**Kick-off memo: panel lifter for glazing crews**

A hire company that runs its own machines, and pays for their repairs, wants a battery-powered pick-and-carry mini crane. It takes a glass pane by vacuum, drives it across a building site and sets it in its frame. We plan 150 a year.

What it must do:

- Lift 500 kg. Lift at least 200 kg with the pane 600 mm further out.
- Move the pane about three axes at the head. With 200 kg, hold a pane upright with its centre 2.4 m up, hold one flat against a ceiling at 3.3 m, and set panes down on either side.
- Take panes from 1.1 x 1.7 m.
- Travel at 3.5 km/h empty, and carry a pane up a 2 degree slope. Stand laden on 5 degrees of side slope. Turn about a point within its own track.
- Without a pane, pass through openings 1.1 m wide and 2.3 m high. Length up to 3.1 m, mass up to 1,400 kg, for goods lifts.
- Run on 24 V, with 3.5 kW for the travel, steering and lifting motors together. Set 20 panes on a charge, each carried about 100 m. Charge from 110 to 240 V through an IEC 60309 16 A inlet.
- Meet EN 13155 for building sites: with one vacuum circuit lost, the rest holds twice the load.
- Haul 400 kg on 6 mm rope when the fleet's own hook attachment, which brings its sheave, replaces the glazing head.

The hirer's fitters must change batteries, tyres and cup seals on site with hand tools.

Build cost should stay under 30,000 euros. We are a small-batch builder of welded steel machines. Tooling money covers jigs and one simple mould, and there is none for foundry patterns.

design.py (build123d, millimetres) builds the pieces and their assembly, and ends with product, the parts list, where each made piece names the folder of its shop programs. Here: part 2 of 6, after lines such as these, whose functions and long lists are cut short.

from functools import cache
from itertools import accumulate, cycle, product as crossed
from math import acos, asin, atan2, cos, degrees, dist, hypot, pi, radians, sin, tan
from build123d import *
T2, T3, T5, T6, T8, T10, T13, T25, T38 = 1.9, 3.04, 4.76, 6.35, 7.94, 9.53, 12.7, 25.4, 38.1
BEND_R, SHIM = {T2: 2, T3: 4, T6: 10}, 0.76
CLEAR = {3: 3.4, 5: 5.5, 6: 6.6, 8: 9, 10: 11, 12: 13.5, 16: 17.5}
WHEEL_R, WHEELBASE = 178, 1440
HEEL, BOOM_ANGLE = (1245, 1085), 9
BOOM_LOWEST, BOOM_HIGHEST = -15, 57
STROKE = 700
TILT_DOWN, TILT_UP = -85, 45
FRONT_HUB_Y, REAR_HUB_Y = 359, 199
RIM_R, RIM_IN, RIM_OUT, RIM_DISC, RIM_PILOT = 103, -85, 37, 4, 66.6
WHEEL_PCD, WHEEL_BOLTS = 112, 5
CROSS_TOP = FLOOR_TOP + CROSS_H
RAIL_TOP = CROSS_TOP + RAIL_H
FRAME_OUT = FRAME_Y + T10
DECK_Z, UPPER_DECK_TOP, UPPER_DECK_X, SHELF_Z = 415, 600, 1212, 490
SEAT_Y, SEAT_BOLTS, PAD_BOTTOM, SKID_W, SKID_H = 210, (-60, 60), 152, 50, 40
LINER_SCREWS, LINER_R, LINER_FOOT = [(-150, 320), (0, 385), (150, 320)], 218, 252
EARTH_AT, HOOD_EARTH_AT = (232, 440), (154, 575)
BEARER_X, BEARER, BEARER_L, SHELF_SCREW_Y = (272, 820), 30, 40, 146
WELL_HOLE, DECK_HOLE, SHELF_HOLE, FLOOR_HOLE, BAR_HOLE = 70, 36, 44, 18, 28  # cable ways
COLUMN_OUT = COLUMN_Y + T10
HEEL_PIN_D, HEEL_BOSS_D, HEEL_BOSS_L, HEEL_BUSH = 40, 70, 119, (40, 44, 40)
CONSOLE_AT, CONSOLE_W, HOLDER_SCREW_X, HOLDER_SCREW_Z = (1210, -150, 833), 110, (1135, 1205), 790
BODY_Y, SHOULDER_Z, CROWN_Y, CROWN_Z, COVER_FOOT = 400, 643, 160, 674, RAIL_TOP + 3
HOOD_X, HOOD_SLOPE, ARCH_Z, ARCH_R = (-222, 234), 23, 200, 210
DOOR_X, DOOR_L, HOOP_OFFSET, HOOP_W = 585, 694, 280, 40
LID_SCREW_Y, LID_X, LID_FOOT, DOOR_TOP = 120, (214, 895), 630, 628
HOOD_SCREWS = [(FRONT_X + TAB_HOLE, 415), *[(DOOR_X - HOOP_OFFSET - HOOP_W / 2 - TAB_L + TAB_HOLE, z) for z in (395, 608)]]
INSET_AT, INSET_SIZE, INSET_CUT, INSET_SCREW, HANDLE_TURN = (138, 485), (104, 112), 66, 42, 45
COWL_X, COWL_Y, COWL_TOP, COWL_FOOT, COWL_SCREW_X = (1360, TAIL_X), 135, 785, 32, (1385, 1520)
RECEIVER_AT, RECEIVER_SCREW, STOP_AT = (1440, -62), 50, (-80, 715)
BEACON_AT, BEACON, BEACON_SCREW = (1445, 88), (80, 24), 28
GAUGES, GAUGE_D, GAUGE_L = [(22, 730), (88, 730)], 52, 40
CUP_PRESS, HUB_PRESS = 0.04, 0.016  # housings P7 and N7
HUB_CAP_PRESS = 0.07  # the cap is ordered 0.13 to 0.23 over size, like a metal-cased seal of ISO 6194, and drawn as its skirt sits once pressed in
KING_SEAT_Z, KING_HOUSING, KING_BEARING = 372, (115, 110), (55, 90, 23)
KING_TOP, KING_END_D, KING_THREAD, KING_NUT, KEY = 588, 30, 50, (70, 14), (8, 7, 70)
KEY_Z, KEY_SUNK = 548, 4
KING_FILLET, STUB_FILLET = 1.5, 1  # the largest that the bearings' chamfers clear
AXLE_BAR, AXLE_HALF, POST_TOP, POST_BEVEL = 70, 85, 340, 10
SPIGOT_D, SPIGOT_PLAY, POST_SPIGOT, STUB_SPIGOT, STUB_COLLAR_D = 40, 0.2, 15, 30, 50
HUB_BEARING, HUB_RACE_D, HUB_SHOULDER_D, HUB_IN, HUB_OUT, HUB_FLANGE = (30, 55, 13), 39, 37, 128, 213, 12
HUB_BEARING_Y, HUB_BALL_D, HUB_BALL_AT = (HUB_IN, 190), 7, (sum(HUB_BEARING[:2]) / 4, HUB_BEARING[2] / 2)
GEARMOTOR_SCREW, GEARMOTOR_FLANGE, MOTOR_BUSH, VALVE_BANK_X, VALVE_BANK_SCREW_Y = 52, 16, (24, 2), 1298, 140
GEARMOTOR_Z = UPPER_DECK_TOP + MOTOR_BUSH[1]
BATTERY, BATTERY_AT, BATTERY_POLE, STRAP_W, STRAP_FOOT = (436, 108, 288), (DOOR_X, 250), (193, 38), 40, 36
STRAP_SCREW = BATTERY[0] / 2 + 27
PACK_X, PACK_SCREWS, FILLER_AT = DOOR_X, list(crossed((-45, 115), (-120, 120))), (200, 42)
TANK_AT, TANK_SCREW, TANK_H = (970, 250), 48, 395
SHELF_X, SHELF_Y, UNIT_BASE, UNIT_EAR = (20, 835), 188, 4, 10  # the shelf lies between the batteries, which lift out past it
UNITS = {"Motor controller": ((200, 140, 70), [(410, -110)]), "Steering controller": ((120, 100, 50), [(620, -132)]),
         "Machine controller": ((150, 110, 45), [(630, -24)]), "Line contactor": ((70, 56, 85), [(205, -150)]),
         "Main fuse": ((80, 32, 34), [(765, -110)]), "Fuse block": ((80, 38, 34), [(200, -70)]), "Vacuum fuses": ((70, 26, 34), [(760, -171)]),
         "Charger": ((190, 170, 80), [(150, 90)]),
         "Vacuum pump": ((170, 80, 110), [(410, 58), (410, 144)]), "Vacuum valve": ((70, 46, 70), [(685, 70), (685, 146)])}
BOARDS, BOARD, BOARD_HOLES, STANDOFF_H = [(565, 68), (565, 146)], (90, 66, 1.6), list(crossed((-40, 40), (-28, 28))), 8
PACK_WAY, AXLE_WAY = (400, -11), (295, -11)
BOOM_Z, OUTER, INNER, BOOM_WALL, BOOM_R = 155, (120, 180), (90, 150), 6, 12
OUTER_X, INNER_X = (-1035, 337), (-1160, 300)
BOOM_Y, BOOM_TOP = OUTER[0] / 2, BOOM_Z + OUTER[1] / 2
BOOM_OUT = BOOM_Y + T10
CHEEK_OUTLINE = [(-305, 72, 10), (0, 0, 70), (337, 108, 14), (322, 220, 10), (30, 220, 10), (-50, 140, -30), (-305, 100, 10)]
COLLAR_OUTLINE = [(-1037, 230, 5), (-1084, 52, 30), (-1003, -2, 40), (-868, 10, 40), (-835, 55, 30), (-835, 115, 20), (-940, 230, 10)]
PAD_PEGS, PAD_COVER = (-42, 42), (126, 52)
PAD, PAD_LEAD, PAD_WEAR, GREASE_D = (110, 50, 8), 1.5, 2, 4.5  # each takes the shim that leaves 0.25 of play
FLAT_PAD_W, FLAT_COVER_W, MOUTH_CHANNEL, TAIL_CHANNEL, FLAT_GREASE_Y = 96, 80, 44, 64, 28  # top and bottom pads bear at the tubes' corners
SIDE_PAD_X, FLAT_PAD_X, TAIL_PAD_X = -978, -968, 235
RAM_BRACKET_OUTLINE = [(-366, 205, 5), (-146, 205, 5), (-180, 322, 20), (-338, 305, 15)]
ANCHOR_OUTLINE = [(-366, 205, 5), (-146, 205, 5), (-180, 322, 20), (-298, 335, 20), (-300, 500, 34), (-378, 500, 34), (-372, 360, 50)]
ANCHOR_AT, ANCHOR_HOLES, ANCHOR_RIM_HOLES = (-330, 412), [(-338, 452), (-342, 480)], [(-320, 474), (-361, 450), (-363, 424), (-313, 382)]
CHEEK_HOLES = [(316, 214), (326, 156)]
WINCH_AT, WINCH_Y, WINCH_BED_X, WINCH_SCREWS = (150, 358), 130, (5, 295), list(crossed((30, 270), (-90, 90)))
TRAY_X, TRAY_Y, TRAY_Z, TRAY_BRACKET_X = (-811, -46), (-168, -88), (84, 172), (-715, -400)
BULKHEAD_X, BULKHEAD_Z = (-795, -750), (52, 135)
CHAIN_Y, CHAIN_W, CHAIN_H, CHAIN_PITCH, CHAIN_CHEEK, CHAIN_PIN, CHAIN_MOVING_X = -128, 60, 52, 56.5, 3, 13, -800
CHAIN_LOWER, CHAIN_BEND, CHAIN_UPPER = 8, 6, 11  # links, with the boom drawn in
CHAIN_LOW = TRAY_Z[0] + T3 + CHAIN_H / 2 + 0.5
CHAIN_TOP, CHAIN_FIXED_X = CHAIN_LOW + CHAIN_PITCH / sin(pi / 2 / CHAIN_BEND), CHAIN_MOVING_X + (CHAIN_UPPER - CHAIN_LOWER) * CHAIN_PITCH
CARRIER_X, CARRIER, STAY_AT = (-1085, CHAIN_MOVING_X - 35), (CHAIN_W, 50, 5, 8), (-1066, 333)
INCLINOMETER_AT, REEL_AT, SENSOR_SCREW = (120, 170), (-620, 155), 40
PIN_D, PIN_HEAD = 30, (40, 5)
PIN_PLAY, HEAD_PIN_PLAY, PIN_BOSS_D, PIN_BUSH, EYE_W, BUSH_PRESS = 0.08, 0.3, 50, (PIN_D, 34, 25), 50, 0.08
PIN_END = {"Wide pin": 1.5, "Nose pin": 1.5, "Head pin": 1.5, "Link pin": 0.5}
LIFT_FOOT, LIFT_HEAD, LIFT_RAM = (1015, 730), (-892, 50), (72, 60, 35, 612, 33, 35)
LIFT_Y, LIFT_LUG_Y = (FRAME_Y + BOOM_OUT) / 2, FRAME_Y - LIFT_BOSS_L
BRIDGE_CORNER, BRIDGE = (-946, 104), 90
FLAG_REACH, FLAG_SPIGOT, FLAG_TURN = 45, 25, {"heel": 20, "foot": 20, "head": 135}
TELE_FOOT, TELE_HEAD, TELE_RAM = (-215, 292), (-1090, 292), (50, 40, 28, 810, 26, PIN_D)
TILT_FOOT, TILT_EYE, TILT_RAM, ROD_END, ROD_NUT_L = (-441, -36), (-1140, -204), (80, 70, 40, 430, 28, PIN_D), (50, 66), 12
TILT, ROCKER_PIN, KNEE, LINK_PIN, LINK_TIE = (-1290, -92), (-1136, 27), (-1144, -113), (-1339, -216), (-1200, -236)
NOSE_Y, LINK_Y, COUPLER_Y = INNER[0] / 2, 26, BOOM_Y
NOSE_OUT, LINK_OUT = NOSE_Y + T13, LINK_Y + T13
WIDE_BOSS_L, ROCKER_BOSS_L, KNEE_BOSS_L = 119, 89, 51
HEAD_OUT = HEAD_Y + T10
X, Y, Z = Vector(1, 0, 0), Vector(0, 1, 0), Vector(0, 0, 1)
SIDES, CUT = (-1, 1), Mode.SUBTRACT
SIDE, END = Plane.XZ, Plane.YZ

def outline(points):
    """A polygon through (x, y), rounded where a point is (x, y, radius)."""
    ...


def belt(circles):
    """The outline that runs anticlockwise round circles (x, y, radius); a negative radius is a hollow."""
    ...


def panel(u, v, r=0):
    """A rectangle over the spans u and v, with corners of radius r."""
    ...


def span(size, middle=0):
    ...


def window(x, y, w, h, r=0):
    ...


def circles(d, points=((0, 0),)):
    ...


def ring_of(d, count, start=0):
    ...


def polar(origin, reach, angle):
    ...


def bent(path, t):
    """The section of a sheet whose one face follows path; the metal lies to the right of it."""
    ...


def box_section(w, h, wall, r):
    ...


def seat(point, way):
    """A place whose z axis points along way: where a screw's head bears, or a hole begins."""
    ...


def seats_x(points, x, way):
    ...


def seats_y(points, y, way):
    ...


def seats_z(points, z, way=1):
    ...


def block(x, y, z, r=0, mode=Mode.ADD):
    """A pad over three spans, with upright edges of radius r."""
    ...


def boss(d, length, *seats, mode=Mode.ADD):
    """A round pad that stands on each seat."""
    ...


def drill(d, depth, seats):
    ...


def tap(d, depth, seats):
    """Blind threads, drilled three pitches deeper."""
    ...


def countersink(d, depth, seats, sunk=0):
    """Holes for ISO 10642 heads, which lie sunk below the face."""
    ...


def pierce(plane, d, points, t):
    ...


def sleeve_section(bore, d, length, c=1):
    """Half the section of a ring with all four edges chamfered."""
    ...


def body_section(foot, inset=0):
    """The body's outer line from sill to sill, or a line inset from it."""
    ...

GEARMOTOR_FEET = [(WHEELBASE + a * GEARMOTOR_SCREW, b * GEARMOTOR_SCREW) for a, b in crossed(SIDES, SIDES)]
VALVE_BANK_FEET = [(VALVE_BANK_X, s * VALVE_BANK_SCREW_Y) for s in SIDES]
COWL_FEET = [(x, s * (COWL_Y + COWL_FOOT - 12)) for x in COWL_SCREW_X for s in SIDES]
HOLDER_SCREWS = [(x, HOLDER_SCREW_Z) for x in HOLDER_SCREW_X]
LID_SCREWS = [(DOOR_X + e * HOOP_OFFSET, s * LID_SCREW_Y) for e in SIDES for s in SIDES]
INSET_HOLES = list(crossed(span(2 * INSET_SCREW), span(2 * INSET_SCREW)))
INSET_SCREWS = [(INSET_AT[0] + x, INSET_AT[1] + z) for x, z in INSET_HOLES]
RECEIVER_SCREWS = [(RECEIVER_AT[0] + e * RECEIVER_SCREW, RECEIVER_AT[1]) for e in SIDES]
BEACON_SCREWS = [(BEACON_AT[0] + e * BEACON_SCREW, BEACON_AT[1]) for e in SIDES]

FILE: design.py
def make_top_lid():
    """One sheet from door to door, so no seam lies over the electrics; its front edge laps over the hood."""
    front, rear = span(DOOR_L, DOOR_X)
    with BuildPart() as part:
        extrude(END.offset(LID_X[0]) * bent(body_section(LID_FOOT), T2), rear - LID_X[0])
        for s in SIDES:
            block((LID_X[0], front), span(24, s * BODY_Y), (LID_FOOT, CROWN_Z), mode=CUT)
        block((LID_X[1], rear), span(2 * COLUMN_OUT + 8), (SHOULDER_Z, CROWN_Z), mode=CUT)
        drill(CLEAR[6], T2, seats_z(LID_SCREWS, CROWN_Z))
    return part.part


def make_front_hood():
    slope, (front, rear) = radians(HOOD_SLOPE), HOOD_X
    rise, length = (CROWN_Z - SHOULDER_Z) * cos(slope), (rear - front) / cos(slope)
    skew, bend, edge = rise * tan(slope), 8, BODY_Y - 8
    roof = Plane(origin=(rear, 0, SHOULDER_Z), x_dir=(cos(slope), 0, sin(slope)), z_dir=(-sin(slope), 0, cos(slope)))
    across = Plane(origin=roof.origin, x_dir=Y, z_dir=roof.x_dir)
    plan = [(-4, -BODY_Y - 1), (-4, -edge), (skew - 1, -CROWN_Y - bend), (skew - 1, CROWN_Y + bend), (-4, edge), (-4, BODY_Y + 1)]
    lap = [(-4, -BODY_Y - 1), (-4, -edge), (-10, 3 - edge), (skew - 8, -CROWN_Y - bend)]  # the rear edge passes under the lid
    corners = [roof.from_local_coords((u, 0, -bend)) for u in (-4, -4 - length)]
    side = [(corners[0].X, corners[0].Z), (corners[1].X, corners[1].Z), (corners[1].X, RAIL_TOP + 1, 4), (corners[0].X, RAIL_TOP + 1, 4)]
    path = [(-BODY_Y, -bend), (-BODY_Y, 0), (-CROWN_Y, rise), (CROWN_Y, rise), (BODY_Y, 0), (BODY_Y, -bend)]
    with BuildPart() as part:
        extrude(across.offset(30) * bent(path, T2), -length - 60)
        extrude(roof * outline(lap + [(u, -y) for u, y in lap[::-1]] + [(u - length, y) for u, y in plan[::-1]]), 50, both=True, mode=Mode.INTERSECT)
        extrude([SIDE.offset(y) * outline(side) for y in (-BODY_Y, BODY_Y - T2)], T2)
        pierce(SIDE.offset(-BODY_Y), 2 * ARCH_R, [(0, ARCH_Z)], 2 * BODY_Y)
        pierce(SIDE.offset(-BODY_Y), CLEAR[6], HOOD_SCREWS, 2 * BODY_Y)
        pierce(SIDE.offset(-BODY_Y), INSET_CUT, [INSET_AT], 2 * BODY_Y)  # isolator on the left; mains inlet on the right
        pierce(SIDE.offset(-BODY_Y), CLEAR[5], INSET_SCREWS, 2 * BODY_Y)
        pierce(SIDE.offset(-BODY_Y), CLEAR[6], [HOOD_EARTH_AT], T2)
    return part.part


def make_arch_liner():
    with BuildPart() as part:
        extrude(SIDE * (circles(2 * LINER_R, [(0, ARCH_Z)])[0] & panel(span(2 * LINER_R), (LINER_FOOT, ARCH_Z + LINER_R + 1))), T2)
        pierce(SIDE, CLEAR[6], LINER_SCREWS, T2)
    return part.part


MUDGUARD_R, MUDGUARD_ANGLE, MUDGUARD_W, MUDGUARD_FLAT = ARCH_R + 1, 142, BODY_Y - FRAME_OUT - 2 * T2 - 1, 10


def make_mudguard():
    """Shuts the wheel's well off from the isolator, the mains inlet and the earth screws."""
    start = 90 - MUDGUARD_ANGLE / 2
    with BuildPart() as part:
        with BuildSketch(SIDE):
            with BuildLine():
                for r in (MUDGUARD_R, MUDGUARD_R + T2):
                    arc = CenterArc((0, 0), r, start, MUDGUARD_ANGLE)
                    for end, sense in ((0, -1), (1, 1)):
                        tip = Line(arc @ end, arc @ end + (arc % end) * sense * MUDGUARD_FLAT) @ 1
                        if r == MUDGUARD_R:
                            Line(tip, tip + (arc @ end).normalized() * T2)
            make_face()
        extrude(amount=MUDGUARD_W)
    return part.part


def make_steering_cowl():
    (front, rear), foot, inset = COWL_X, UPPER_DECK_TOP + T2, BEND_R[T2] + T2 + 1
    hat = [(-COWL_Y - COWL_FOOT, foot), (-COWL_Y, foot), (-COWL_Y, COWL_TOP), (COWL_Y, COWL_TOP), (COWL_Y, foot), (COWL_Y + COWL_FOOT, foot)]
    with BuildPart() as part:
        extrude(END.offset(front) * bent(hat, T2), rear - front - inset)
        extrude(SIDE * bent([(front, COWL_TOP), (rear, COWL_TOP), (rear, foot)], T2), COWL_Y - inset, both=True)
        drill(CLEAR[6], T2, seats_z(COWL_FEET, foot))
        drill(CLEAR[5], T2, seats_z(RECEIVER_SCREWS + BEACON_SCREWS, COWL_TOP))
        drill(20, T2, seats_z([RECEIVER_AT, BEACON_AT], COWL_TOP))
        drill(GAUGE_D + 0.3, T2, seats_x(GAUGES, rear, 1))
        drill(22.3, T2, seats_x([STOP_AT], rear, 1))  # IEC 60947-5-1 panel hole
    return part.part


def make_cowl_front():
    with BuildPart() as part:
        extrude(END * panel(span(2 * (COWL_Y - T2)), (UPPER_DECK_TOP + T2, COWL_TOP - T2), 3), T2)
    return part.part


def make_console_holder():
    (front, rear), (_, y, z) = HOLDER_SCREW_X, CONSOLE_AT
    lip = y - CONSOLE_W / 2 - BEND_R[T3] - 1
    with BuildPart() as part:
        extrude(END.offset(front - 20) * bent([(lip, z + 16), (lip, z), (-COLUMN_OUT, z), (-COLUMN_OUT, HOLDER_SCREW_Z - 16)], T3), rear - front + 40)
        drill(CLEAR[8], T3, seats_y(HOLDER_SCREWS, -COLUMN_OUT, 1))
    return part.part


# ---------------------------------------------------------------- wheels, drive and steering

WHEEL_HOLES = ring_of(WHEEL_PCD, WHEEL_BOLTS, 36)


def make_wheel_rim():
    half = [(RIM_PILOT / 2 + 0.1, 0), (74, 0), (78, -14), (78, -50), (90, -58), (90, RIM_IN + 3), (RIM_R - 3, RIM_IN), (RIM_R, RIM_IN), (RIM_R, RIM_IN + 4),
            (94, RIM_IN + 8),
            (94, RIM_OUT - 8), (RIM_R, RIM_OUT - 4), (RIM_R, RIM_OUT), (RIM_R - 4, RIM_OUT), (91, RIM_OUT - 6, 3), (90, 14, 4), (81, 8, 3), (79, -2), (73, RIM_DISC),
            (42, RIM_DISC), (39, 9), (RIM_PILOT / 2 + 0.1, 9)]
    with BuildPart() as part:
        revolve(SIDE * outline(half), Axis.Z)
        pierce(Plane.XY, CLEAR[12], WHEEL_HOLES, RIM_DISC)
        boss(9, 24, seat((85, 0, 6), Z))  # valve
    return part.part


def tyre_section():
    """The beads are drawn 2 mm tight on the rim."""
    inner, outer = RIM_IN - 4, RIM_OUT + 4
    return SIDE * outline([(92, RIM_IN + 8), (94, RIM_IN + 8), (RIM_R, RIM_IN + 4), (RIM_R + 1, RIM_IN), (135, inner, 60), (WHEEL_R, inner + 3, 22),
                           (WHEEL_R, outer - 3, 22), (135, outer, 60),
                           (RIM_R + 1, RIM_OUT), (RIM_R, RIM_OUT - 4), (94, RIM_OUT - 8), (92, RIM_OUT - 8)])


def tread_gaps(count, width, depth, z, start):
    """Gaps between the blocks of one row of a tread."""
    return [Solid.make_box(depth + 5, width, z[1] - z[0], Plane((WHEEL_R - depth, -width / 2, z[0]))).rotate(Axis.Z, (k + start) * 360 / count) for k in range(count)]


def make_lugged_tyre():
    middle = (RIM_IN + RIM_OUT) / 2
    with BuildPart() as part:
        revolve(tyre_section(), Axis.Z)
        add(tread_gaps(22, 20, 13, (middle + 6, middle + 70), 0) + tread_gaps(22, 20, 13, (middle - 70, middle - 6), 0.5), mode=CUT)
    return part.part


def make_turf_tyre():
    middle = (RIM_IN + RIM_OUT) / 2
    with BuildPart() as part:
        revolve(tyre_section(), Axis.Z)
        revolve([SIDE * window(WHEEL_R, middle + z, 10, 5) for z in (-34, -11, 11, 34)], Axis.Z, mode=CUT)
        add([gap for z, start in (((-70, -34), 0), ((-11, 11), 0.5), ((34, 70), 0)) for gap in tread_gaps(36, 6, 4, (middle + z[0], middle + z[1]), start)], mode=CUT)
    return part.part


def make_transaxle():
    """Differential, gearbox, motor and brake."""
    top = CROSS_TOP - T13 - WHEEL_R
    with BuildPart() as part:
        extrude(SIDE * belt([(0, 0, 76), (0, 165, 66)]), 45, both=True)
        boss(52, 2 * 338, seat((0, -338, 0), Y))
        boss(140, 180, seat((0, -130, 165), Y))
        boss(110, 60, seat((0, 45, 165), Y))
        for s in SIDES:
            block(span(160), span(SKID_W, s * SEAT_Y), (PAD_BOTTOM - WHEEL_R, top), 6)
            drill(CLEAR[12], 90, seats_z([(x, s * SEAT_Y) for x in SEAT_BOLTS], top))
            drill(35.1, 80, [seat((0, s * 338, 0), Y * s)])
        block((50, 90), (-120, -60), (145, 185), 4)  # terminal box
    return part.part


def make_drive_hub():
    with BuildPart() as part:
        revolve(SIDE * outline([(0, -100), (17.5, -100), (17.5, -20.8), (30, -20.8), (30, -14), (68, -14), (68, 0), (RIM_PILOT / 2, 0), (RIM_PILOT / 2, 24, 5),
                                (0, 24)]), Axis.Z)
        pierce(Plane.XY, 12, WHEEL_HOLES, -14)
    return part.part


def make_skid_bar():
    with BuildPart() as part:
        extrude(END * box_section(SKID_W, SKID_H, 4, 8), 208, both=True)
        drill(CLEAR[12], 4, seats_z([(x, 0) for x in SEAT_BOLTS], SKID_H / 2))
        drill(22, 4, seats_z([(x, 0) for x in SEAT_BOLTS], -SKID_H / 2, -1))  # lets the screws' heads in
    return part.part


def make_axle_beam():
    with BuildPart() as part:
        extrude(SIDE * window(0, 0, AXLE_BAR, AXLE_BAR), AXLE_HALF, both=True)
        drill(SPIGOT_D, POST_SPIGOT + 1, seats_z([(0, 0)], AXLE_BAR / 2))
        for s in SIDES:
            drill(SPIGOT_D, STUB_SPIGOT + 1, seats_y([(0, 0)], s * AXLE_HALF, s))
    return part.part


def welded_foot(z):
    """The lower end of the post and of the kingpin: a spigot, a shoulder at z, and the bevel of a butt weld all round."""
    spigot, r = (SPIGOT_D - SPIGOT_PLAY) / 2, AXLE_BAR / 2
    return [(0, z - POST_SPIGOT), (spigot - 1, z - POST_SPIGOT), (spigot, z - POST_SPIGOT + 1), (spigot, z), (r - POST_BEVEL, z), (r, z + POST_BEVEL)]


def make_steering_post():
    """With the rear load on one wheel, 1.19 kNm, its two butt welds bear 48 MPa."""
    r, top = AXLE_BAR / 2, POST_TOP - WHEEL_R - AXLE_BAR / 2
    with BuildPart() as part:
        revolve(SIDE * outline(welded_foot(0) + [(r, top - POST_BEVEL), (r - POST_BEVEL, top), (0, top)]), Axis.Z)
        drill(SPIGOT_D, POST_SPIGOT + 1, seats_z([(0, 0)], top))
    return part.part


def make_stub_axle():
    """Its collar seats on the beam's end, in a fillet weld of 8 all round. With the rear load on one wheel the weld bears 57 MPa, and the journal 119."""
    spigot, collar, shoulder, journal = (SPIGOT_D - SPIGOT_PLAY) / 2, STUB_COLLAR_D / 2, HUB_SHOULDER_D / 2, HUB_BEARING[0] / 2
    foot, end = AXLE_HALF - STUB_SPIGOT, HUB_BEARING_Y[1] + HUB_BEARING[2] - 0.5
    with BuildPart() as part:
        revolve(SIDE * outline([(0, foot), (spigot - 1, foot), (spigot, foot + 1), (spigot, AXLE_HALF), (collar, AXLE_HALF), (collar, AXLE_HALF + 15), (shoulder, HUB_IN - 5),
                                (shoulder, HUB_IN), (journal, HUB_IN, STUB_FILLET), (journal, end - 1), (journal - 1, end), (0, end)]), Axis.Z)
        tap(10, 22, seats_z([(0, 0)], end))
    return part.part


def make_hub_bearing_inner():
    """With its balls, which are drawn as one ring."""
    with BuildPart() as part:
        revolve(sleeve_section(HUB_BEARING[0], HUB_RACE_D, HUB_BEARING[2], STUB_FILLET), Axis.Z)
        revolve(SIDE * circles(HUB_BALL_D, [HUB_BALL_AT])[0], Axis.Z)
    return part.part


def make_hub_bearing_outer():
    with BuildPart() as part:
        revolve(SIDE * panel((HUB_RACE_D / 2 + 0.2, HUB_BEARING[1] / 2), (0, HUB_BEARING[2])), Axis.Z)
        revolve(SIDE * circles(HUB_BALL_D + 0.2, [HUB_BALL_AT])[0], Axis.Z, mode=CUT)
    return part.part


def make_rear_hub():
    bore, pilot, face = (HUB_BEARING[1] - HUB_PRESS) / 2, RIM_PILOT / 2, REAR_HUB_Y
    inner, outer, waist = HUB_IN + HUB_BEARING[2], HUB_BEARING_Y[1], HUB_BEARING[1] / 2 - 3
    half = [(bore + 1, HUB_IN), (35, HUB_IN), (36, HUB_IN + 1), (36, face - HUB_FLANGE), (68, face - HUB_FLANGE), (69, face - HUB_FLANGE + 1), (69, face - 1), (68, face),
            (pilot, face), (pilot, HUB_OUT - 1), (pilot - 1, HUB_OUT), (bore + 1, HUB_OUT), (bore, HUB_OUT - 1), (bore, outer), (waist, outer), (waist, inner),
            (bore, inner), (bore, HUB_IN + 1)]
    with BuildPart() as part:
        revolve(SIDE * outline([(r, z - face) for r, z in half]), Axis.Z)
        pierce(Plane.XY, 12, WHEEL_HOLES, -HUB_FLANGE)
    return part.part


def make_hub_spacer():
    with BuildPart() as part:
        revolve(sleeve_section(HUB_BEARING[0] + 0.3, HUB_SHOULDER_D, HUB_BEARING_Y[1] - HUB_IN - HUB_BEARING[2], 0.5), Axis.Z)
    return part.part


def make_stub_washer():
    with BuildPart() as part:
        revolve(sleeve_section(CLEAR[10], HUB_SHOULDER_D, 4, 0.5), Axis.Z)
    return part.part


def make_hub_cap():
    r, wall = (HUB_BEARING[1] + HUB_CAP_PRESS) / 2, 0.7
    with BuildPart() as part:
        revolve(SIDE * outline([(r - 0.3, -8), (r, -6.5), (r, 0), (r + 2, 0), (r + 2, wall), (r, wall), (r, 20, 14), (0, 20), (0, 20 - wall),
                                (r - wall, 20 - wall, 14 - wall), (r - wall, -8)]), Axis.Z)
    return part.part


def make_kingpin():
    """With the rear load on one wheel the lower journal bears 73 MPa, and 165 in its fillet."""
    butt, journal, thread, end = AXLE_BAR / 2, KING_BEARING[0] / 2, KING_THREAD / 2, KING_END_D / 2
    top = KING_SEAT_Z + KING_HOUSING[1] - 4
    half = [*welded_foot(POST_TOP), (butt, KING_SEAT_Z - 1), (butt - 1, KING_SEAT_Z), (journal, KING_SEAT_Z, KING_FILLET), (journal, top - 1), (journal - 1, top),
            (thread, top), (thread, top + 20.5), (thread - 1.5, top + 22), (end, top + 22, KING_FILLET), (end, KING_TOP - 1), (end - 1, KING_TOP), (0, KING_TOP)]
    with BuildPart() as part:
        revolve(SIDE * outline(half), Axis.Z)
        extrude(END.offset(end - KEY_SUNK) * key_outline(KEY_Z), KEY[1], mode=CUT)  # DIN 6885 keyseat
    return part.part


def key_outline(z=0):
    reach = (KEY[2] - KEY[0]) / 2
    return belt([(0, z - reach, KEY[0] / 2), (0, z + reach, KEY[0] / 2)])


def make_kingpin_key():
    with BuildPart() as part:
        extrude(END * key_outline(), KEY[1])
    return part.part


def make_kingpin_cone():
    bore, _, width = KING_BEARING
    with BuildPart() as part:
        revolve(SIDE * outline([(bore / 2, KING_FILLET), (bore / 2 + KING_FILLET, 0), (39.5, 0), (36, width), (bore / 2, width)]), Axis.Z)
    return part.part


def make_kingpin_cup():
    _, d, width = KING_BEARING
    with BuildPart() as part:
        revolve(SIDE * outline([(39.55, 0), (d / 2, 0), (d / 2, width), (36.05, width)]), Axis.Z)
    return part.part


def make_kingpin_nut():
    with BuildPart() as part:
        revolve(sleeve_section(KING_THREAD, *KING_NUT, 0.5), Axis.Z)
        with PolarLocations(KING_NUT[0] / 2, 4):
            Box(5, 6, 30, mode=CUT)
    return part.part


def make_kingpin_seal():
    r, lip = AXLE_BAR / 2, KING_BEARING[1] / 2 + 2
    with BuildPart() as part:
        revolve(SIDE * outline([(r - 0.7, 0), (r + 7, 0), (r + 7, 6), (lip + 3, 10.5), (lip + 3, 12.8), (lip, 12.8), (r + 3, 7), (r - 0.7, 7)]), Axis.Z)
    return part.part


def make_steering_gearmotor():
    """Planetary gearmotor with brake and angle encoder. The kingpin alone centres it, and four rubber bushes take its torque."""
    with BuildPart() as part:
        block(span(134), span(134), (0, GEARMOTOR_FLANGE), 15)
        boss(108, 80, Location())
        boss(96, 150, Location())
        boss(70, 168, Location())
        drill(40.1, 30, seats_z([(0, 0)], 0, -1))
        drill(MOTOR_BUSH[0], GEARMOTOR_FLANGE, seats_z([(x - WHEELBASE, y) for x, y in GEARMOTOR_FEET], GEARMOTOR_FLANGE))
        block((-20, 20), (40, 72), (100, 135), 4)  # plug
    return part.part


def make_gearmotor_bush():
    d, lip = MOTOR_BUSH
    with BuildPart() as part:
        boss(d + 4, -lip, Location())
        boss(d + 0.2, GEARMOTOR_FLANGE, Location())
        drill(8.4, GEARMOTOR_FLANGE + lip, seats_z([(0, 0)], GEARMOTOR_FLANGE))
    return part.part


def make_steering_output():
    foot, top = KEY_Z - KEY[2] / 2 - 6 - GEARMOTOR_Z, KING_TOP - GEARMOTOR_Z
    with BuildPart() as part:
        revolve(SIDE * outline([(KING_END_D / 2 + 1, foot), (26, foot), (26, -0.2), (20, -0.2), (20, 29), (0, 29), (0, top), (KING_END_D / 2 + 0.01, top),
                                (KING_END_D / 2 + 0.01, foot + 1)]), Axis.Z)
        block((0, KING_END_D / 2 - KEY_SUNK + KEY[1] + 0.3), span(KEY[0] + 0.02), (foot, top), mode=CUT)
    return part.part


# ---------------------------------------------------------------- supply and controls

def unit_screws(name):
    (length, _, _), places = UNITS[name]
    return [(x + e * (length / 2 + UNIT_EAR), y) for x, y in places for e in SIDES]


UNIT_SCREWS = [p for name in UNITS for p in unit_screws(name)]
SHELF_SCREWS = [(x, s * SHELF_SCREW_Y) for x in BEARER_X for s in SIDES]
POLES = [(BATTERY_AT[0] + BATTERY_POLE[0], s * BATTERY_AT[1] + e * BATTERY_POLE[1]) for s in SIDES for e in SIDES]
BOARD_POSTS = [(a + x, b + y) for a, b in BOARDS for x, y in BOARD_HOLES]


def grommet(hole, t):
    r, lip = hole / 2, 2 if hole > 20 else 1.2
    with BuildPart() as part:
        revolve(SIDE * outline([(r - 4, -3, 1), (r + lip, -3, 1), (r + lip, 0), (r, 0), (r, t), (r + lip, t), (r + lip, t + 3, 1), (r - 4, t + 3, 1)]), Axis.Z)
    return part.part


def make_shelf_grommet():
    return grommet(SHELF_HOLE, T6)


def make_deck_grommet():
    return grommet(DECK_HOLE, T8)


def make_well_grommet():
    return grommet(WELL_HOLE, T6)


def make_floor_grommet():
    return grommet(FLOOR_HOLE, T8)


def make_sill_grommet():
    return grommet(FLOOR_HOLE, T6)


def make_battery():
    length, width, height = BATTERY
    with BuildPart() as part:
        block(span(length), span(width), (0, height), 6)
        fillet(part.edges().group_by(Axis.Z)[-1], 4)
        boss(18, 10, *seats_z([(BATTERY_POLE[0], s * BATTERY_POLE[1]) for s in SIDES], height))  # M8 terminals under their covers
        for e, s in crossed(SIDES, SIDES):
            block(span(100, e * 120), span(24, s * width / 2), (height - 45, height - 20), mode=CUT)  # grips
    return part.part


def make_battery_strap():
    end, side, top = BATTERY[0] / 2 + T3 + 0.2, BATTERY[1] / 2 + T3 + 0.2, BATTERY[2] + T3
    with BuildPart() as part:
        extrude(SIDE * bent([(-end - STRAP_FOOT, T3), (-end, T3), (-end, top), (end, top), (end, T3), (end + STRAP_FOOT, T3)], T3), STRAP_W / 2, both=True)
        extrude(END * bent([(-side, top - 45), (-side, top), (side, top), (side, top - 45)], T3), STRAP_W, both=True)
        drill(CLEAR[8], T3, seats_z([(e * STRAP_SCREW, 0) for e in SIDES], T3))
    return part.part


def make_power_pack():
    with BuildPart() as part:
        block((-65, 135), span(270), (0, UNIT_BASE), 8)
        block((-70, -10), span(130), (UNIT_BASE, 170), 4)  # manifold with relief valve and return filter
        boss(126, 180, seat((-70, 0, 100), -X))  # motor
        extrude(END.offset(-10) * panel(span(200), (UNIT_BASE, 215), 25), 260)  # tank
        boss(44, 25, seat((*FILLER_AT, 215), Z))  # filler cap with breather and dipstick
        block((-220, -160), span(50), (155, 195), 4)  # start contactor
        drill(CLEAR[8], UNIT_BASE, seats_z(PACK_SCREWS, UNIT_BASE))
    return part.part


def make_vacuum_tank():
    with BuildPart() as part:
        block(span(116), span(116), (0, 12), 6)
        revolve(SIDE * outline([(0, 4), (50, 4), (50, TANK_H - 15, 35), (9, TANK_H - 15), (9, TANK_H), (0, TANK_H)]), Axis.Z)
        drill(8, 12, seats_z([(e * TANK_SCREW, e * TANK_SCREW) for e in SIDES], 12))
    return part.part


def make_equipment_shelf():
    """The plate is also the motor controllers' heat sink."""
    with BuildPart() as part:
        extrude(panel(SHELF_X, span(2 * SHELF_Y), 10), T6)
        pierce(Plane.XY, CLEAR[6], SHELF_SCREWS, T6)
        pierce(Plane.XY, 5, UNIT_SCREWS, T6)
        pierce(Plane.XY, 3, BOARD_POSTS, T6)
        pierce(Plane.XY, SHELF_HOLE, [PACK_WAY, AXLE_WAY], T6)
        pierce(Plane.XY, 70, [(PACK_X + FILLER_AT[0], FILLER_AT[1])], T6)  # to fill the oil tank
    return part.part


def unit_base(name):
    """The foot of a unit on the shelf; gives the unit's sizes."""
    length, width, height = UNITS[name][0]
    block(span(length + 4 * UNIT_EAR), span(min(width, 50)), (0, UNIT_BASE), 4)
    drill(CLEAR[5], UNIT_BASE, seats_z([(e * (length / 2 + UNIT_EAR), 0) for e in SIDES], UNIT_BASE))
    return length, width, height


def controller_studs(name):
    """B+, B-, M1 and M2."""
    length, width, _ = UNITS[name][0]
    return [(length / 2 - 25, k * width / 8) for k in (-3, -1, 1, 3)]


def motor_controller(name):
    with BuildPart() as part:
        length, width, height = unit_base(name)
        block(span(length), span(width), (0, height - 12), 8)
        boss(14, 12, *seats_z(controller_studs(name), height - 12))
        block(span(24, 25 - length / 2), span(60), (height - 12, height), 3)  # keyed signal socket
    return part.part


def make_motor_controller():
    return motor_controller("Motor controller")


def make_steering_controller():
    return motor_controller("Steering controller")


def make_machine_controller():
    with BuildPart() as part:
        length, width, height = unit_base("Machine controller")
        block(span(length), span(width), (0, height - 12), 8)
        for x in (-45, 0, 45):
            block(span(26, x), span(70), (height - 12, height), 3)  # keyed sockets
    return part.part


def make_line_contactor():
    with BuildPart() as part:
        length, width, height = unit_base("Line contactor")
        block(span(length), span(width), (0, height - 15), 5)
        boss(10, 15, *seats_z([(e * 20, 0) for e in SIDES], height - 15))
    return part.part


def make_main_fuse():
    with BuildPart() as part:
        length, width, height = unit_base("Main fuse")
        block(span(length), span(width), (0, height - 12), 4)
        boss(10, 12, *seats_z([(e * 30, 0) for e in SIDES], height - 12))
    return part.part


def fuse_holder(name, ways):
    with BuildPart() as part:
        length, width, height = unit_base(name)
        block(span(length), span(width), (0, height - 12), 4)
        for y in ways:
            block(span(20), span(6, y), (height - 12, height))  # blade fuses
            boss(8, 12, *seats_z([(e * (length / 2 - 10), y) for e in SIDES], height - 12))
    return part.part


def make_fuse_block():
    return fuse_holder("Fuse block", (-12, 0, 12))


def make_vacuum_fuses():
    return fuse_holder("Vacuum fuses", (-6, 6))


def make_charger():
    with BuildPart() as part:
        length, width, height = unit_base("Charger")
        block(span(length), span(width), (0, height), 8)
        extrude([Plane.XY.offset(height) * window(0, y, length, 8) for y in range(-64, 65, 16)], -18, mode=CUT)
    return part.part


def make_vacuum_pump():
    with BuildPart() as part:
        length, width, height = unit_base("Vacuum pump")
        block((10, length / 2), span(width), (0, height - 14), 10)
        boss(68, length / 2 + 10, seat((10, 0, 42), -X))
        boss(12, 14, seat((60, 20, height - 14), Z))  # G1/4 suction port
    return part.part


def make_vacuum_valve():
    with BuildPart() as part:
        length, width, height = unit_base("Vacuum valve")
        block(span(length), span(width), (0, 36), 3)
        block((-30, 0), span(30), (36, height), 3)  # release solenoid, with a contact that the spool closes when it stands released
        boss(26, height - 36, seat((18, 0, 36), Z))  # vacuum switch
    return part.part


def make_alarm_sounder():
    d, height = BEACON
    with BuildPart() as part:
        revolve(SIDE * outline([(0, 0), (d / 2, 0), (d / 2, 12), (d / 2 - 3, 12), (d / 2 - 5, height, 8), (0, height)]), Axis.Z)
        drill(5, 10, seats_z([(e * BEACON_SCREW, 0) for e in SIDES], 0, -1))
    return part.part


def make_vacuum_gauge():
    """The scale runs from 0 to -100 kPa in steps of 10."""
    with BuildPart() as part:
        revolve(SIDE * outline([(0, -GAUGE_L), (5, -GAUGE_L), (5, -28), (GAUGE_D / 2, -28), (GAUGE_D / 2, 0), (29, 0), (28, 7), (24, 7), (24, 3), (0, 3)]), Axis.Z)
        extrude([Plane.XY.offset(3) * window(19, 0, 6, 1).rotate(Axis.Z, 27 * k) for k in range(-5, 6)], -0.5, mode=CUT)
        extrude(Plane.XY.offset(3) * belt([(0, 0, 2.5), (*polar((0, 0), 15, -135), 0.5)]), 1)
    return part.part


def make_gauge_ring():
    with BuildPart() as part:
        revolve(sleeve_section(GAUGE_D, GAUGE_D + 10, 8, 0.5), Axis.Z)
    return part.part


def make_vacuum_board():
    with BuildPart() as part:
        extrude(window(0, 0, *BOARD[:2]), BOARD[2])
        pierce(Plane.XY, 3.2, BOARD_HOLES, BOARD[2])
    return part.part


def make_board_standoff():
    with BuildPart() as part:
        extrude(hexagon(5.5), STANDOFF_H)
        boss(3, -6, Location())
        drill(3, 6, seats_z([(0, 0)], STANDOFF_H))
    return part.part


def make_valve_bank():
    with BuildPart() as part:
        block(span(60), span(2 * VALVE_BANK_SCREW_Y + 24), (0, 8), 5)
        for y in range(-100, 101, 40):
            block(span(92), span(38, y), (8, 105), 3)
            boss(34, 55, seat((0, y, 105), Z))  # proportional solenoids
        block(span(60), span(236), (8, 95))
        block((-76, -46), span(316), (0, 40), 4)  # port rail
        block((-46, -30), span(236), (0, 40))
        drill(CLEAR[8], 8, seats_z([(0, y) for _, y in VALVE_BANK_FEET], 8))
    return part.part


def make_radio_receiver():
    with BuildPart() as part:
        block(span(140), span(130), (0, 22), 10)
        block((35, 62), span(40), (22, 28), 4)
        drill(5, 12, seats_z([(e * RECEIVER_SCREW, 0) for e in SIDES], 0, -1))
    return part.part

def make_radio_console():
    with BuildPart() as part:
        extrude(SIDE * outline([(-122, 0, 6), (125, 0, 6), (125, 62, 15), (100, 80, 20), (-122, 80, 6)]), CONSOLE_W / 2, both=True)
        for x in (-95, 12):
            boss(18, 18, seat((x, -20, 80), Z))
            with Locations((x, -20, 100)):
                Sphere(11)
    return part.part


def make_console_guard():
    with BuildPart() as part:
        extrude(SIDE * outline([(-122, 2), (-122, 80), (-140, 80, 6), (-140, 20, 10)]), CONSOLE_W / 2, both=True)
        block((-141, -128), span(80), (0, 70), mode=CUT)
    return part.part


def make_stop_button():
    with BuildPart() as part:
        revolve(SIDE * outline([(0, -45), (11, -45), (11, 0), (28, 0), (28, 3), (12, 3), (12, 14), (20, 14), (20, 27, 8), (0, 27)]), Axis.Z)
    return part.part


def make_stop_button_nut():
    with BuildPart() as part:
        revolve(sleeve_section(22, 30, 7, 0.5), Axis.Z)
    return part.part


def inset_case():
    """The flange and the body of a unit that is let into the hood."""
    extrude(window(0, 0, *INSET_SIZE, 12), 10)
    boss(INSET_CUT - 1, -55, Location())
    drill(5, 8, seats_z(INSET_HOLES, 0, -1))


def make_charging_inlet():
    with BuildPart() as part:
        inset_case()
        extrude(Plane.XY.offset(10) * window(0, 0, 70, 70, 10), -2, mode=CUT)  # flap
    return part.part


def make_isolator():
    with BuildPart() as part:
        inset_case()
        drill(12.1, 30, seats_z([(0, 0)], 10))
        boss(24, 20, *seats_z([(e * 17, 0) for e in SIDES], -55, -1))  # boots over the M10 studs
    return part.part


def make_isolator_handle():
    with BuildPart() as part:
        extrude(Plane.XY.offset(10.1) * belt([(-34, 0, 5), (30, 0, 9)]), 14)
        boss(12, 30, Pos(0, 0, -19.9))
    return part.part


def make_earth_lug():
    with BuildPart() as part:
        extrude(belt([(0, 0, 6), (0, 18, 3)]), 1)
        block(span(6), (12, 24), (0, 6), 1)
        pierce(Plane.XY, 6.4, [(0, 0)], 1)
    return part.part


# ---------------------------------------------------------------- pins, bushes and cylinders

def pin_section(end, play):
    """A headed pin whose cap seats on its end, clear of the lug."""
    r, (head, thick) = (PIN_D - play) / 2, PIN_HEAD
    return SIDE * outline([(0, -thick), (head / 2 - 1, -thick), (head / 2, 1 - thick), (head / 2, 0), (r, 0), (r, end - 1.5), (r - 1, end), (0, end)])


def headed_pin(length, play=PIN_PLAY):
    with BuildPart() as part:
        revolve(pin_section(length, play), Axis.Z)
        tap(6, 14, seats_z([(0, 0)], length))
    return part.part


def make_wide_pin():
    return headed_pin(2 * BOOM_OUT + PIN_END["Wide pin"])


def make_nose_pin():
    return headed_pin(2 * NOSE_OUT + PIN_END["Nose pin"])


def make_link_pin():
    return headed_pin(2 * LINK_OUT + PIN_END["Link pin"])


def make_head_pin():
    return headed_pin(2 * (HEAD_OUT + T13) + PIN_END["Head pin"], HEAD_PIN_PLAY)


def make_pin_cap():
    d, thick = PIN_HEAD
    with BuildPart() as part:
        revolve(SIDE * outline([(0, 0), (d / 2, 0), (d / 2, thick - 1), (d / 2 - 1, thick), (0, thick)]), Axis.Z)
        countersink(6, thick, seats_z([(0, 0)], thick))
    return part.part


def flagged_pin(d, length):
    """A pin whose spigot is welded into a keeper flag."""
    r, spigot = (d - PIN_PLAY) / 2, FLAG_SPIGOT / 2
    with BuildPart() as part:
        revolve(SIDE * outline([(0, -length), (r - 1, -length), (r, 2 - length), (r, 0), (spigot, 0), (spigot, T8 - 1.5), (spigot - 1.5, T8), (0, T8)]), Axis.Z)
    return part.part


def make_heel_pin():
    return flagged_pin(HEEL_PIN_D, 2 * BOOM_OUT + 2)


def make_lift_foot_pin():
    return flagged_pin(LIFT_RAM[5], FRAME_OUT - COLUMN_OUT - 2)


def make_lift_head_pin():
    return flagged_pin(LIFT_RAM[5], LIFT_LUG_Y + T10 - BOOM_OUT - 1)


def make_keeper_flag():
    with BuildPart() as part:
        extrude(belt([(0, 0, 33), (FLAG_REACH, 0, 14)]), T8)
        pierce(Plane.XY, FLAG_SPIGOT + 0.2, [(0, 0)], T8)
        pierce(Plane.XY, CLEAR[8], [(FLAG_REACH, 0)], T8)
    return part.part


def wrapped_bush(bore, d, length):
    with BuildPart() as part:
        revolve(sleeve_section(bore, d + BUSH_PRESS, length, 0.6), Axis.Z)
    return part.part


def make_heel_bush():
    return wrapped_bush(*HEEL_BUSH)


def make_pin_bush():
    return wrapped_bush(*PIN_BUSH)


def bush_boss(length):
    with BuildPart() as part:
        revolve(sleeve_section(PIN_BUSH[1], PIN_BOSS_D, length, 0.6), Axis.Z)
    return part.part


def make_wide_boss():
    return bush_boss(WIDE_BOSS_L)


def make_rocker_boss():
    return bush_boss(ROCKER_BOSS_L)


def make_knee_boss():
    return bush_boss(KNEE_BOSS_L)


def eye_spacer(lug_y):
    """Welded inside a lug and bored in line with it, it centres a cylinder's eye and shortens the pin's span."""
    length = lug_y - EYE_W / 2 - 0.5
    with BuildPart() as part:
        boss(45, length, Location())
        pierce(Plane.XY, PIN_D, [(0, 0)], length)
    return part.part


def make_nose_spacer():
    return eye_spacer(NOSE_Y)


def make_bracket_spacer():
    return eye_spacer(BOOM_Y)


def ram_length(foot, head, luff=0):
    """Between the lift cylinder's pins, with the boom raised by luff."""
    p = Vector(head[0], 0, head[1]).rotate(Axis.Y, BOOM_ANGLE + luff)
    return dist(foot, (HEEL[0] + p.X, HEEL[1] + p.Z))


def heading(a, b):
    return degrees(atan2(b[1] - a[1], b[0] - a[0]))


def linkage(tilt):
    """Where link pin, knee and cylinder eye stand with the head tilted up by tilt."""
    pin = polar(TILT, dist(TILT, LINK_PIN), heading(TILT, LINK_PIN) - tilt)
    a, b, c = dist(ROCKER_PIN, KNEE), dist(KNEE, LINK_PIN), dist(ROCKER_PIN, pin)
    knee = polar(ROCKER_PIN, a, heading(ROCKER_PIN, pin) + degrees(acos((a * a + c * c - b * b) / (2 * a * c))))
    eye = polar(pin, dist(LINK_PIN, TILT_EYE), heading(LINK_PIN, TILT_EYE) + heading(pin, knee) - heading(LINK_PIN, KNEE))
    return pin, knee, eye


LUFF_RANGE = [BOOM_LOWEST - BOOM_ANGLE, BOOM_HIGHEST - BOOM_ANGLE]
LIFT_LENGTHS = [ram_length(LIFT_FOOT, LIFT_HEAD, luff) for luff in LUFF_RANGE]
TILT_LENGTHS = [dist(TILT_FOOT, linkage(tilt)[2]) for tilt in (TILT_DOWN, TILT_UP)]
TELE_LENGTHS = [dist(TELE_FOOT, TELE_HEAD), dist(TELE_FOOT, TELE_HEAD) + STROKE]
PISTON_L, GLAND_L = 30, 35


def ram_barrel(sizes, lengths, *blocks):
    """A double-acting cylinder's barrel along z from its eye; blocks are the spans of its holding valve and ports."""
    d, bore, rod, length, eye, pin = sizes
    room = lengths[1] - lengths[0] + PISTON_L
    with BuildPart() as part:
        revolve(SIDE * outline([(0, eye - 2), (d / 2 - 6, eye - 2), (d / 2, eye + 6), (d / 2, length - GLAND_L), (d / 2 + 2, length - GLAND_L),
                                (d / 2 + 2, length, 2), (0, length)]), Axis.Z)
        extrude(SIDE * belt([(0, 0, eye), (0, eye, eye - 12)]), EYE_W / 2, both=True)
        for spans in blocks:
            block(*spans, 3)
        drill(bore, room, seats_z([(0, 0)], length - GLAND_L))
        drill(rod + 0.1, GLAND_L, seats_z([(0, 0)], length))
        pierce(SIDE.offset(-EYE_W / 2), pin, [(0, 0)], EYE_W)
    return part.part


def ram_rod(sizes, lengths):
    """The rod with its piston, along -z from its eye."""
    _, bore, rod, length, eye, pin = sizes
    piston = length - GLAND_L - lengths[1]
    with BuildPart() as part:
        revolve(SIDE * outline([(0, 0), (rod / 2, 0), (rod / 2, piston), (bore / 2 - 0.05, piston), (bore / 2 - 0.05, piston - PISTON_L),
                                (0, piston - PISTON_L)]), Axis.Z)
        extrude(SIDE * circles(2 * eye)[0], EYE_W / 2, both=True)
        pierce(SIDE.offset(-EYE_W / 2), pin, [(0, 0)], EYE_W)
    return part.part


def make_lift_barrel():
    return ram_barrel(LIFT_RAM, LIFT_LENGTHS, ((26, 70), span(44), (190, 290)), ((32, 54), span(22), (548, 572)))


def make_lift_rod():
    return ram_rod(LIFT_RAM, LIFT_LENGTHS)


def make_telescope_barrel():
    return ram_barrel(TELE_RAM, TELE_LENGTHS, ((-40, 20), (-84, -21), (165, 345)))


def make_telescope_rod():
    return ram_rod(TELE_RAM, TELE_LENGTHS)


def make_tilt_barrel():
    return ram_barrel(TILT_RAM, TILT_LENGTHS, ((-80, -30), span(44), (225, 300)))


def make_tilt_rod():
    return ram_rod(TILT_RAM, TILT_LENGTHS)


def make_tilt_rod_nut():
    with BuildPart() as part:
        revolve(sleeve_section(TILT_RAM[2], ROD_END[0], ROD_NUT_L, 0.5), Axis.Z)
        with PolarLocations(ROD_END[0] / 2, 4, 45):
            Box(4, 6, 3 * ROD_NUT_L, mode=CUT)
    return part.part


def make_tilt_rod_end():
    with BuildPart() as part:
        revolve(sleeve_section(TILT_RAM[2], *ROD_END, 2).moved(Pos(0, 0, -TILT_RAM[4] - ROD_END[1])), Axis.Z)
    return part.part


# ---------------------------------------------------------------- outer boom

PAD_HOLES = [(p, 0) for p in PAD_PEGS]
FLAT_GREASE = [(0, s * FLAT_GREASE_Y) for s in SIDES]
SIDE_PEGS = [(SIDE_PAD_X, BOOM_Z + p) for p in PAD_PEGS]
FLAT_PEGS = [(FLAT_PAD_X + p, 0) for p in PAD_PEGS]
TAIL_SIDE_PEGS = [(TAIL_PAD_X, BOOM_Z + p) for p in PAD_PEGS]
TAIL_FLAT_PEGS = [(TAIL_PAD_X + p, 0) for p in PAD_PEGS]
INCLINOMETER_SCREWS = [(INCLINOMETER_AT[0] + e * SENSOR_SCREW, INCLINOMETER_AT[1]) for e in SIDES]
REEL_SCREWS = [(REEL_AT[0] + e * 2 * SENSOR_SCREW, REEL_AT[1]) for e in SIDES]
TRAY_SCREWS = [(x, CHAIN_Y) for x in TRAY_BRACKET_X]
BULKHEAD_SCREWS = [(BULKHEAD_X[0] + 7, CHAIN_Y + s * 18) for s in SIDES]
CHAIN_SCREWS = [(CHAIN_FIXED_X - 45, CHAIN_Y + s * 15) for s in SIDES]


def make_outer_boom():
    with BuildPart() as part:
        extrude(END.offset(OUTER_X[0]) * box_section(*OUTER, BOOM_WALL, BOOM_R).moved(Pos(0, BOOM_Z)), OUTER_X[1] - OUTER_X[0])
        for s in SIDES:
            drill(CLEAR[10], BOOM_WALL, seats_y(SIDE_PEGS, s * BOOM_Y, s) + seats_z(FLAT_PEGS, BOOM_Z + s * OUTER[1] / 2, s))
            drill(GREASE_D, BOOM_WALL, seats_y([(SIDE_PAD_X, BOOM_Z)], s * BOOM_Y, s) + seats_z([(FLAT_PAD_X, y) for _, y in FLAT_GREASE], BOOM_Z + s * OUTER[1] / 2, s))
        drill(6, BOOM_WALL, seats_y(REEL_SCREWS, BOOM_Y, 1))
    return part.part


def make_heel_cheek():
    with BuildPart() as part:
        extrude(SIDE * belt(CHEEK_OUTLINE), T10)
        pierce(SIDE, HEEL_PIN_D, [(0, 0)], T10)
        pierce(SIDE, 8, [polar((0, 0), FLAG_REACH, FLAG_TURN["heel"])], T10)
        extrude(SIDE * window(178, 72, 70, 24, 10), T10, mode=CUT)
        pierce(SIDE, 32, [(268, 120)], T10)
        pierce(SIDE, CLEAR[8], CHEEK_HOLES, T10)
        pierce(SIDE, 6, INCLINOMETER_SCREWS, T10)
    return part.part


def make_heel_cap():
    with BuildPart() as part:
        extrude(END * window(0, 0, OUTER[0] - 6, OUTER[1] - 6, BOOM_R - 3), T5)
        pierce(END, 18, [(0, -60)], T5)  # drain
    return part.part


def make_mouth_collar():
    with BuildPart() as part:
        extrude(SIDE * outline(COLLAR_OUTLINE), T10)
        pierce(SIDE, CLEAR[10], SIDE_PEGS, T10)
        pierce(SIDE, GREASE_D, [(SIDE_PAD_X, BOOM_Z)], T10)
        pierce(SIDE, 13, [(-1040, 75)], T10)
    return part.part


def pad_cover(width, nipples):
    with BuildPart() as part:
        extrude(window(0, 0, PAD_COVER[0], width, 8), T13)
        pierce(Plane.XY, 10, PAD_HOLES, T13)
        pierce(Plane.XY, 6, nipples, T13)
    return part.part


def make_pad_cover():
    return pad_cover(PAD_COVER[1], [(0, 0)])


def make_flat_pad_cover():
    """Backs the outer boom's wall under both rails of a pad."""
    return pad_cover(FLAT_COVER_W, FLAT_GREASE)


def make_grease_nipple():
    with BuildPart() as part:
        boss(6, -6, Location())
        extrude(hexagon(7), 3)
        drill(3, 1, seats_z([(0, 0)], 3))
    return part.part


def pad_blank(width=PAD[1], channel=0):
    """The sliding face is on top, with a lead-in all round; a channel along its middle leaves two rails to bear."""
    length, _, thick = PAD
    with BuildPart() as part:
        extrude(window(0, 0, length, width, 6), thick)
        chamfer(part.edges().group_by(Axis.Z)[-1], PAD_LEAD)
        if channel:
            block(span(length), span(channel), (thick - PAD_WEAR, thick), mode=CUT)
    return part.part


def make_wear_pad():
    """Slides in at the mouth with its shim, and comes out there again; two screws peg it."""
    with BuildPart() as part:
        add(pad_blank())
        pierce(Plane.XY, 10.3, PAD_HOLES, PAD[2])
        pierce(Plane.XY, GREASE_D, [(0, 0)], PAD[2])
    return part.part


def make_tail_pad():
    with BuildPart() as part:
        add(pad_blank())
        countersink(6, PAD[2], seats_z(PAD_HOLES, PAD[2]), PAD_WEAR)
    return part.part


def make_mouth_flat_pad():
    """Carries up to 34 kN, with 500 kg high and fully out; its rails load the inner boom's wall beside the corners, to 196 MPa."""
    with BuildPart() as part:
        add(pad_blank(FLAT_PAD_W, MOUTH_CHANNEL))
        pierce(Plane.XY, 10.3, PAD_HOLES, PAD[2])
        pierce(Plane.XY, GREASE_D, FLAT_GREASE, PAD[2])
    return part.part


def make_tail_flat_pad():
    """Carries up to 27 kN; its rails load the outer boom's wall beside the corners, to 151 MPa."""
    with BuildPart() as part:
        add(pad_blank(FLAT_PAD_W, TAIL_CHANNEL))
        countersink(6, PAD[2] - PAD_WEAR, seats_z(PAD_HOLES, PAD[2] - PAD_WEAR))
    return part.part


def pad_shim(width, grease):
    with BuildPart() as part:
        extrude(window(0, 0, PAD[0], width, 6), SHIM)
        pierce(Plane.XY, CLEAR[10], PAD_HOLES + grease, SHIM)
    return part.part


def make_pad_shim():
    return pad_shim(PAD[1], [(0, 0)])


def make_flat_pad_shim():
    return pad_shim(FLAT_PAD_W, FLAT_GREASE)


def make_lift_bridge():
    with BuildPart() as part:
        extrude(SIDE * outline([(0, 0), (0, -BRIDGE), (10, -BRIDGE), (10, -10), (BRIDGE, -10), (BRIDGE, 0)]), LIFT_LUG_Y - BOOM_OUT)
    return part.part


def make_lift_lug():
    x, z = BRIDGE_CORNER
    with BuildPart() as part:
        extrude(SIDE * belt([(x, z, 6), (x, z - BRIDGE, 6), (*LIFT_HEAD, 44), (x + BRIDGE, z, 6)]), T10)
        pierce(SIDE, LIFT_RAM[5], [LIFT_HEAD], T10)
        pierce(SIDE, 8, [polar(LIFT_HEAD, FLAG_REACH, FLAG_TURN["head"])], T10)
    return part.part


def make_ram_bracket():
    with BuildPart() as part:
        extrude(SIDE * outline(RAM_BRACKET_OUTLINE), T10)
        pierce(SIDE, PIN_D, [TELE_FOOT], T10)
    return part.part


def make_anchor_bracket():
    with BuildPart() as part:
        extrude(SIDE * outline(ANCHOR_OUTLINE), T10)
        pierce(SIDE, PIN_D, [TELE_FOOT], T10)
        pierce(SIDE, CLEAR[16], [ANCHOR_AT], T10)
        pierce(SIDE, 14, ANCHOR_HOLES, T10)
        pierce(SIDE, 10.5, ANCHOR_RIM_HOLES, T10)
    return part.part


def make_winch_bed():
    with BuildPart() as part:
        extrude(panel(WINCH_BED_X, span(2 * WINCH_Y), 10), T10)
        pierce(Plane.XY, CLEAR[12], WINCH_SCREWS, T10)
    return part.part


def make_tray_bracket():
    with BuildPart() as part:
        extrude(panel(span(50), (TRAY_Y[0] + 8, -BOOM_Y)), T6)
        pierce(Plane.XY, 6, [(0, CHAIN_Y)], T6)
    return part.part


def make_chain_tray():
    (left, right), (low, high), (front, rear) = TRAY_Y, TRAY_Z, TRAY_X
    with BuildPart() as part:
        extrude(END.offset(front) * bent([(right, high), (right, low), (left, low), (left, high)], T3), rear - front)
        extrude(SIDE * outline([(front, low + 30), (front + 45, high), (front, high)]), -left, mode=CUT)
        drill(CLEAR[6], T3, seats_z(TRAY_SCREWS + CHAIN_SCREWS + BULKHEAD_SCREWS, low + T3))
        block((BULKHEAD_X[0] + 17, BULKHEAD_X[1] - 5), span(52, CHAIN_Y), (low, low + T3), 6, CUT)
    return part.part


def make_tray_bulkhead():
    """Turns the oil, vacuum and signal lines from under the tray into the chain."""
    floor = TRAY_Z[0] + T3
    with BuildPart() as part:
        block(BULKHEAD_X, span(60, CHAIN_Y), (floor, BULKHEAD_Z[1]), 3)
        block((BULKHEAD_X[0] + 18, BULKHEAD_X[1] - 6), span(50, CHAIN_Y), (BULKHEAD_Z[0], floor), 6)
        drill(6, 10, seats_z(BULKHEAD_SCREWS, floor, -1))
    return part.part


def chain_headings(out=0):
    """Which way each link points, from the fixed end on, with the boom run out by out."""
    start = CHAIN_LOWER - out / 2 / CHAIN_PITCH
    ramp = lambda k: (max(0, k - start) ** 2 - max(0, k - start - CHAIN_BEND) ** 2) / 2
    return [180 / CHAIN_BEND * (ramp(k + 1) - ramp(k)) for k in range(CHAIN_LOWER + CHAIN_BEND + CHAIN_UPPER)]


CHAIN_PIVOTS = list(accumulate(chain_headings(), lambda pivot, way: polar(pivot, CHAIN_PITCH, way), initial=(CHAIN_FIXED_X, CHAIN_LOW)))
CHAIN_END_SCREWS = [(CARRIER_X[1] - 12, CHAIN_Y + s * 13) for s in SIDES]
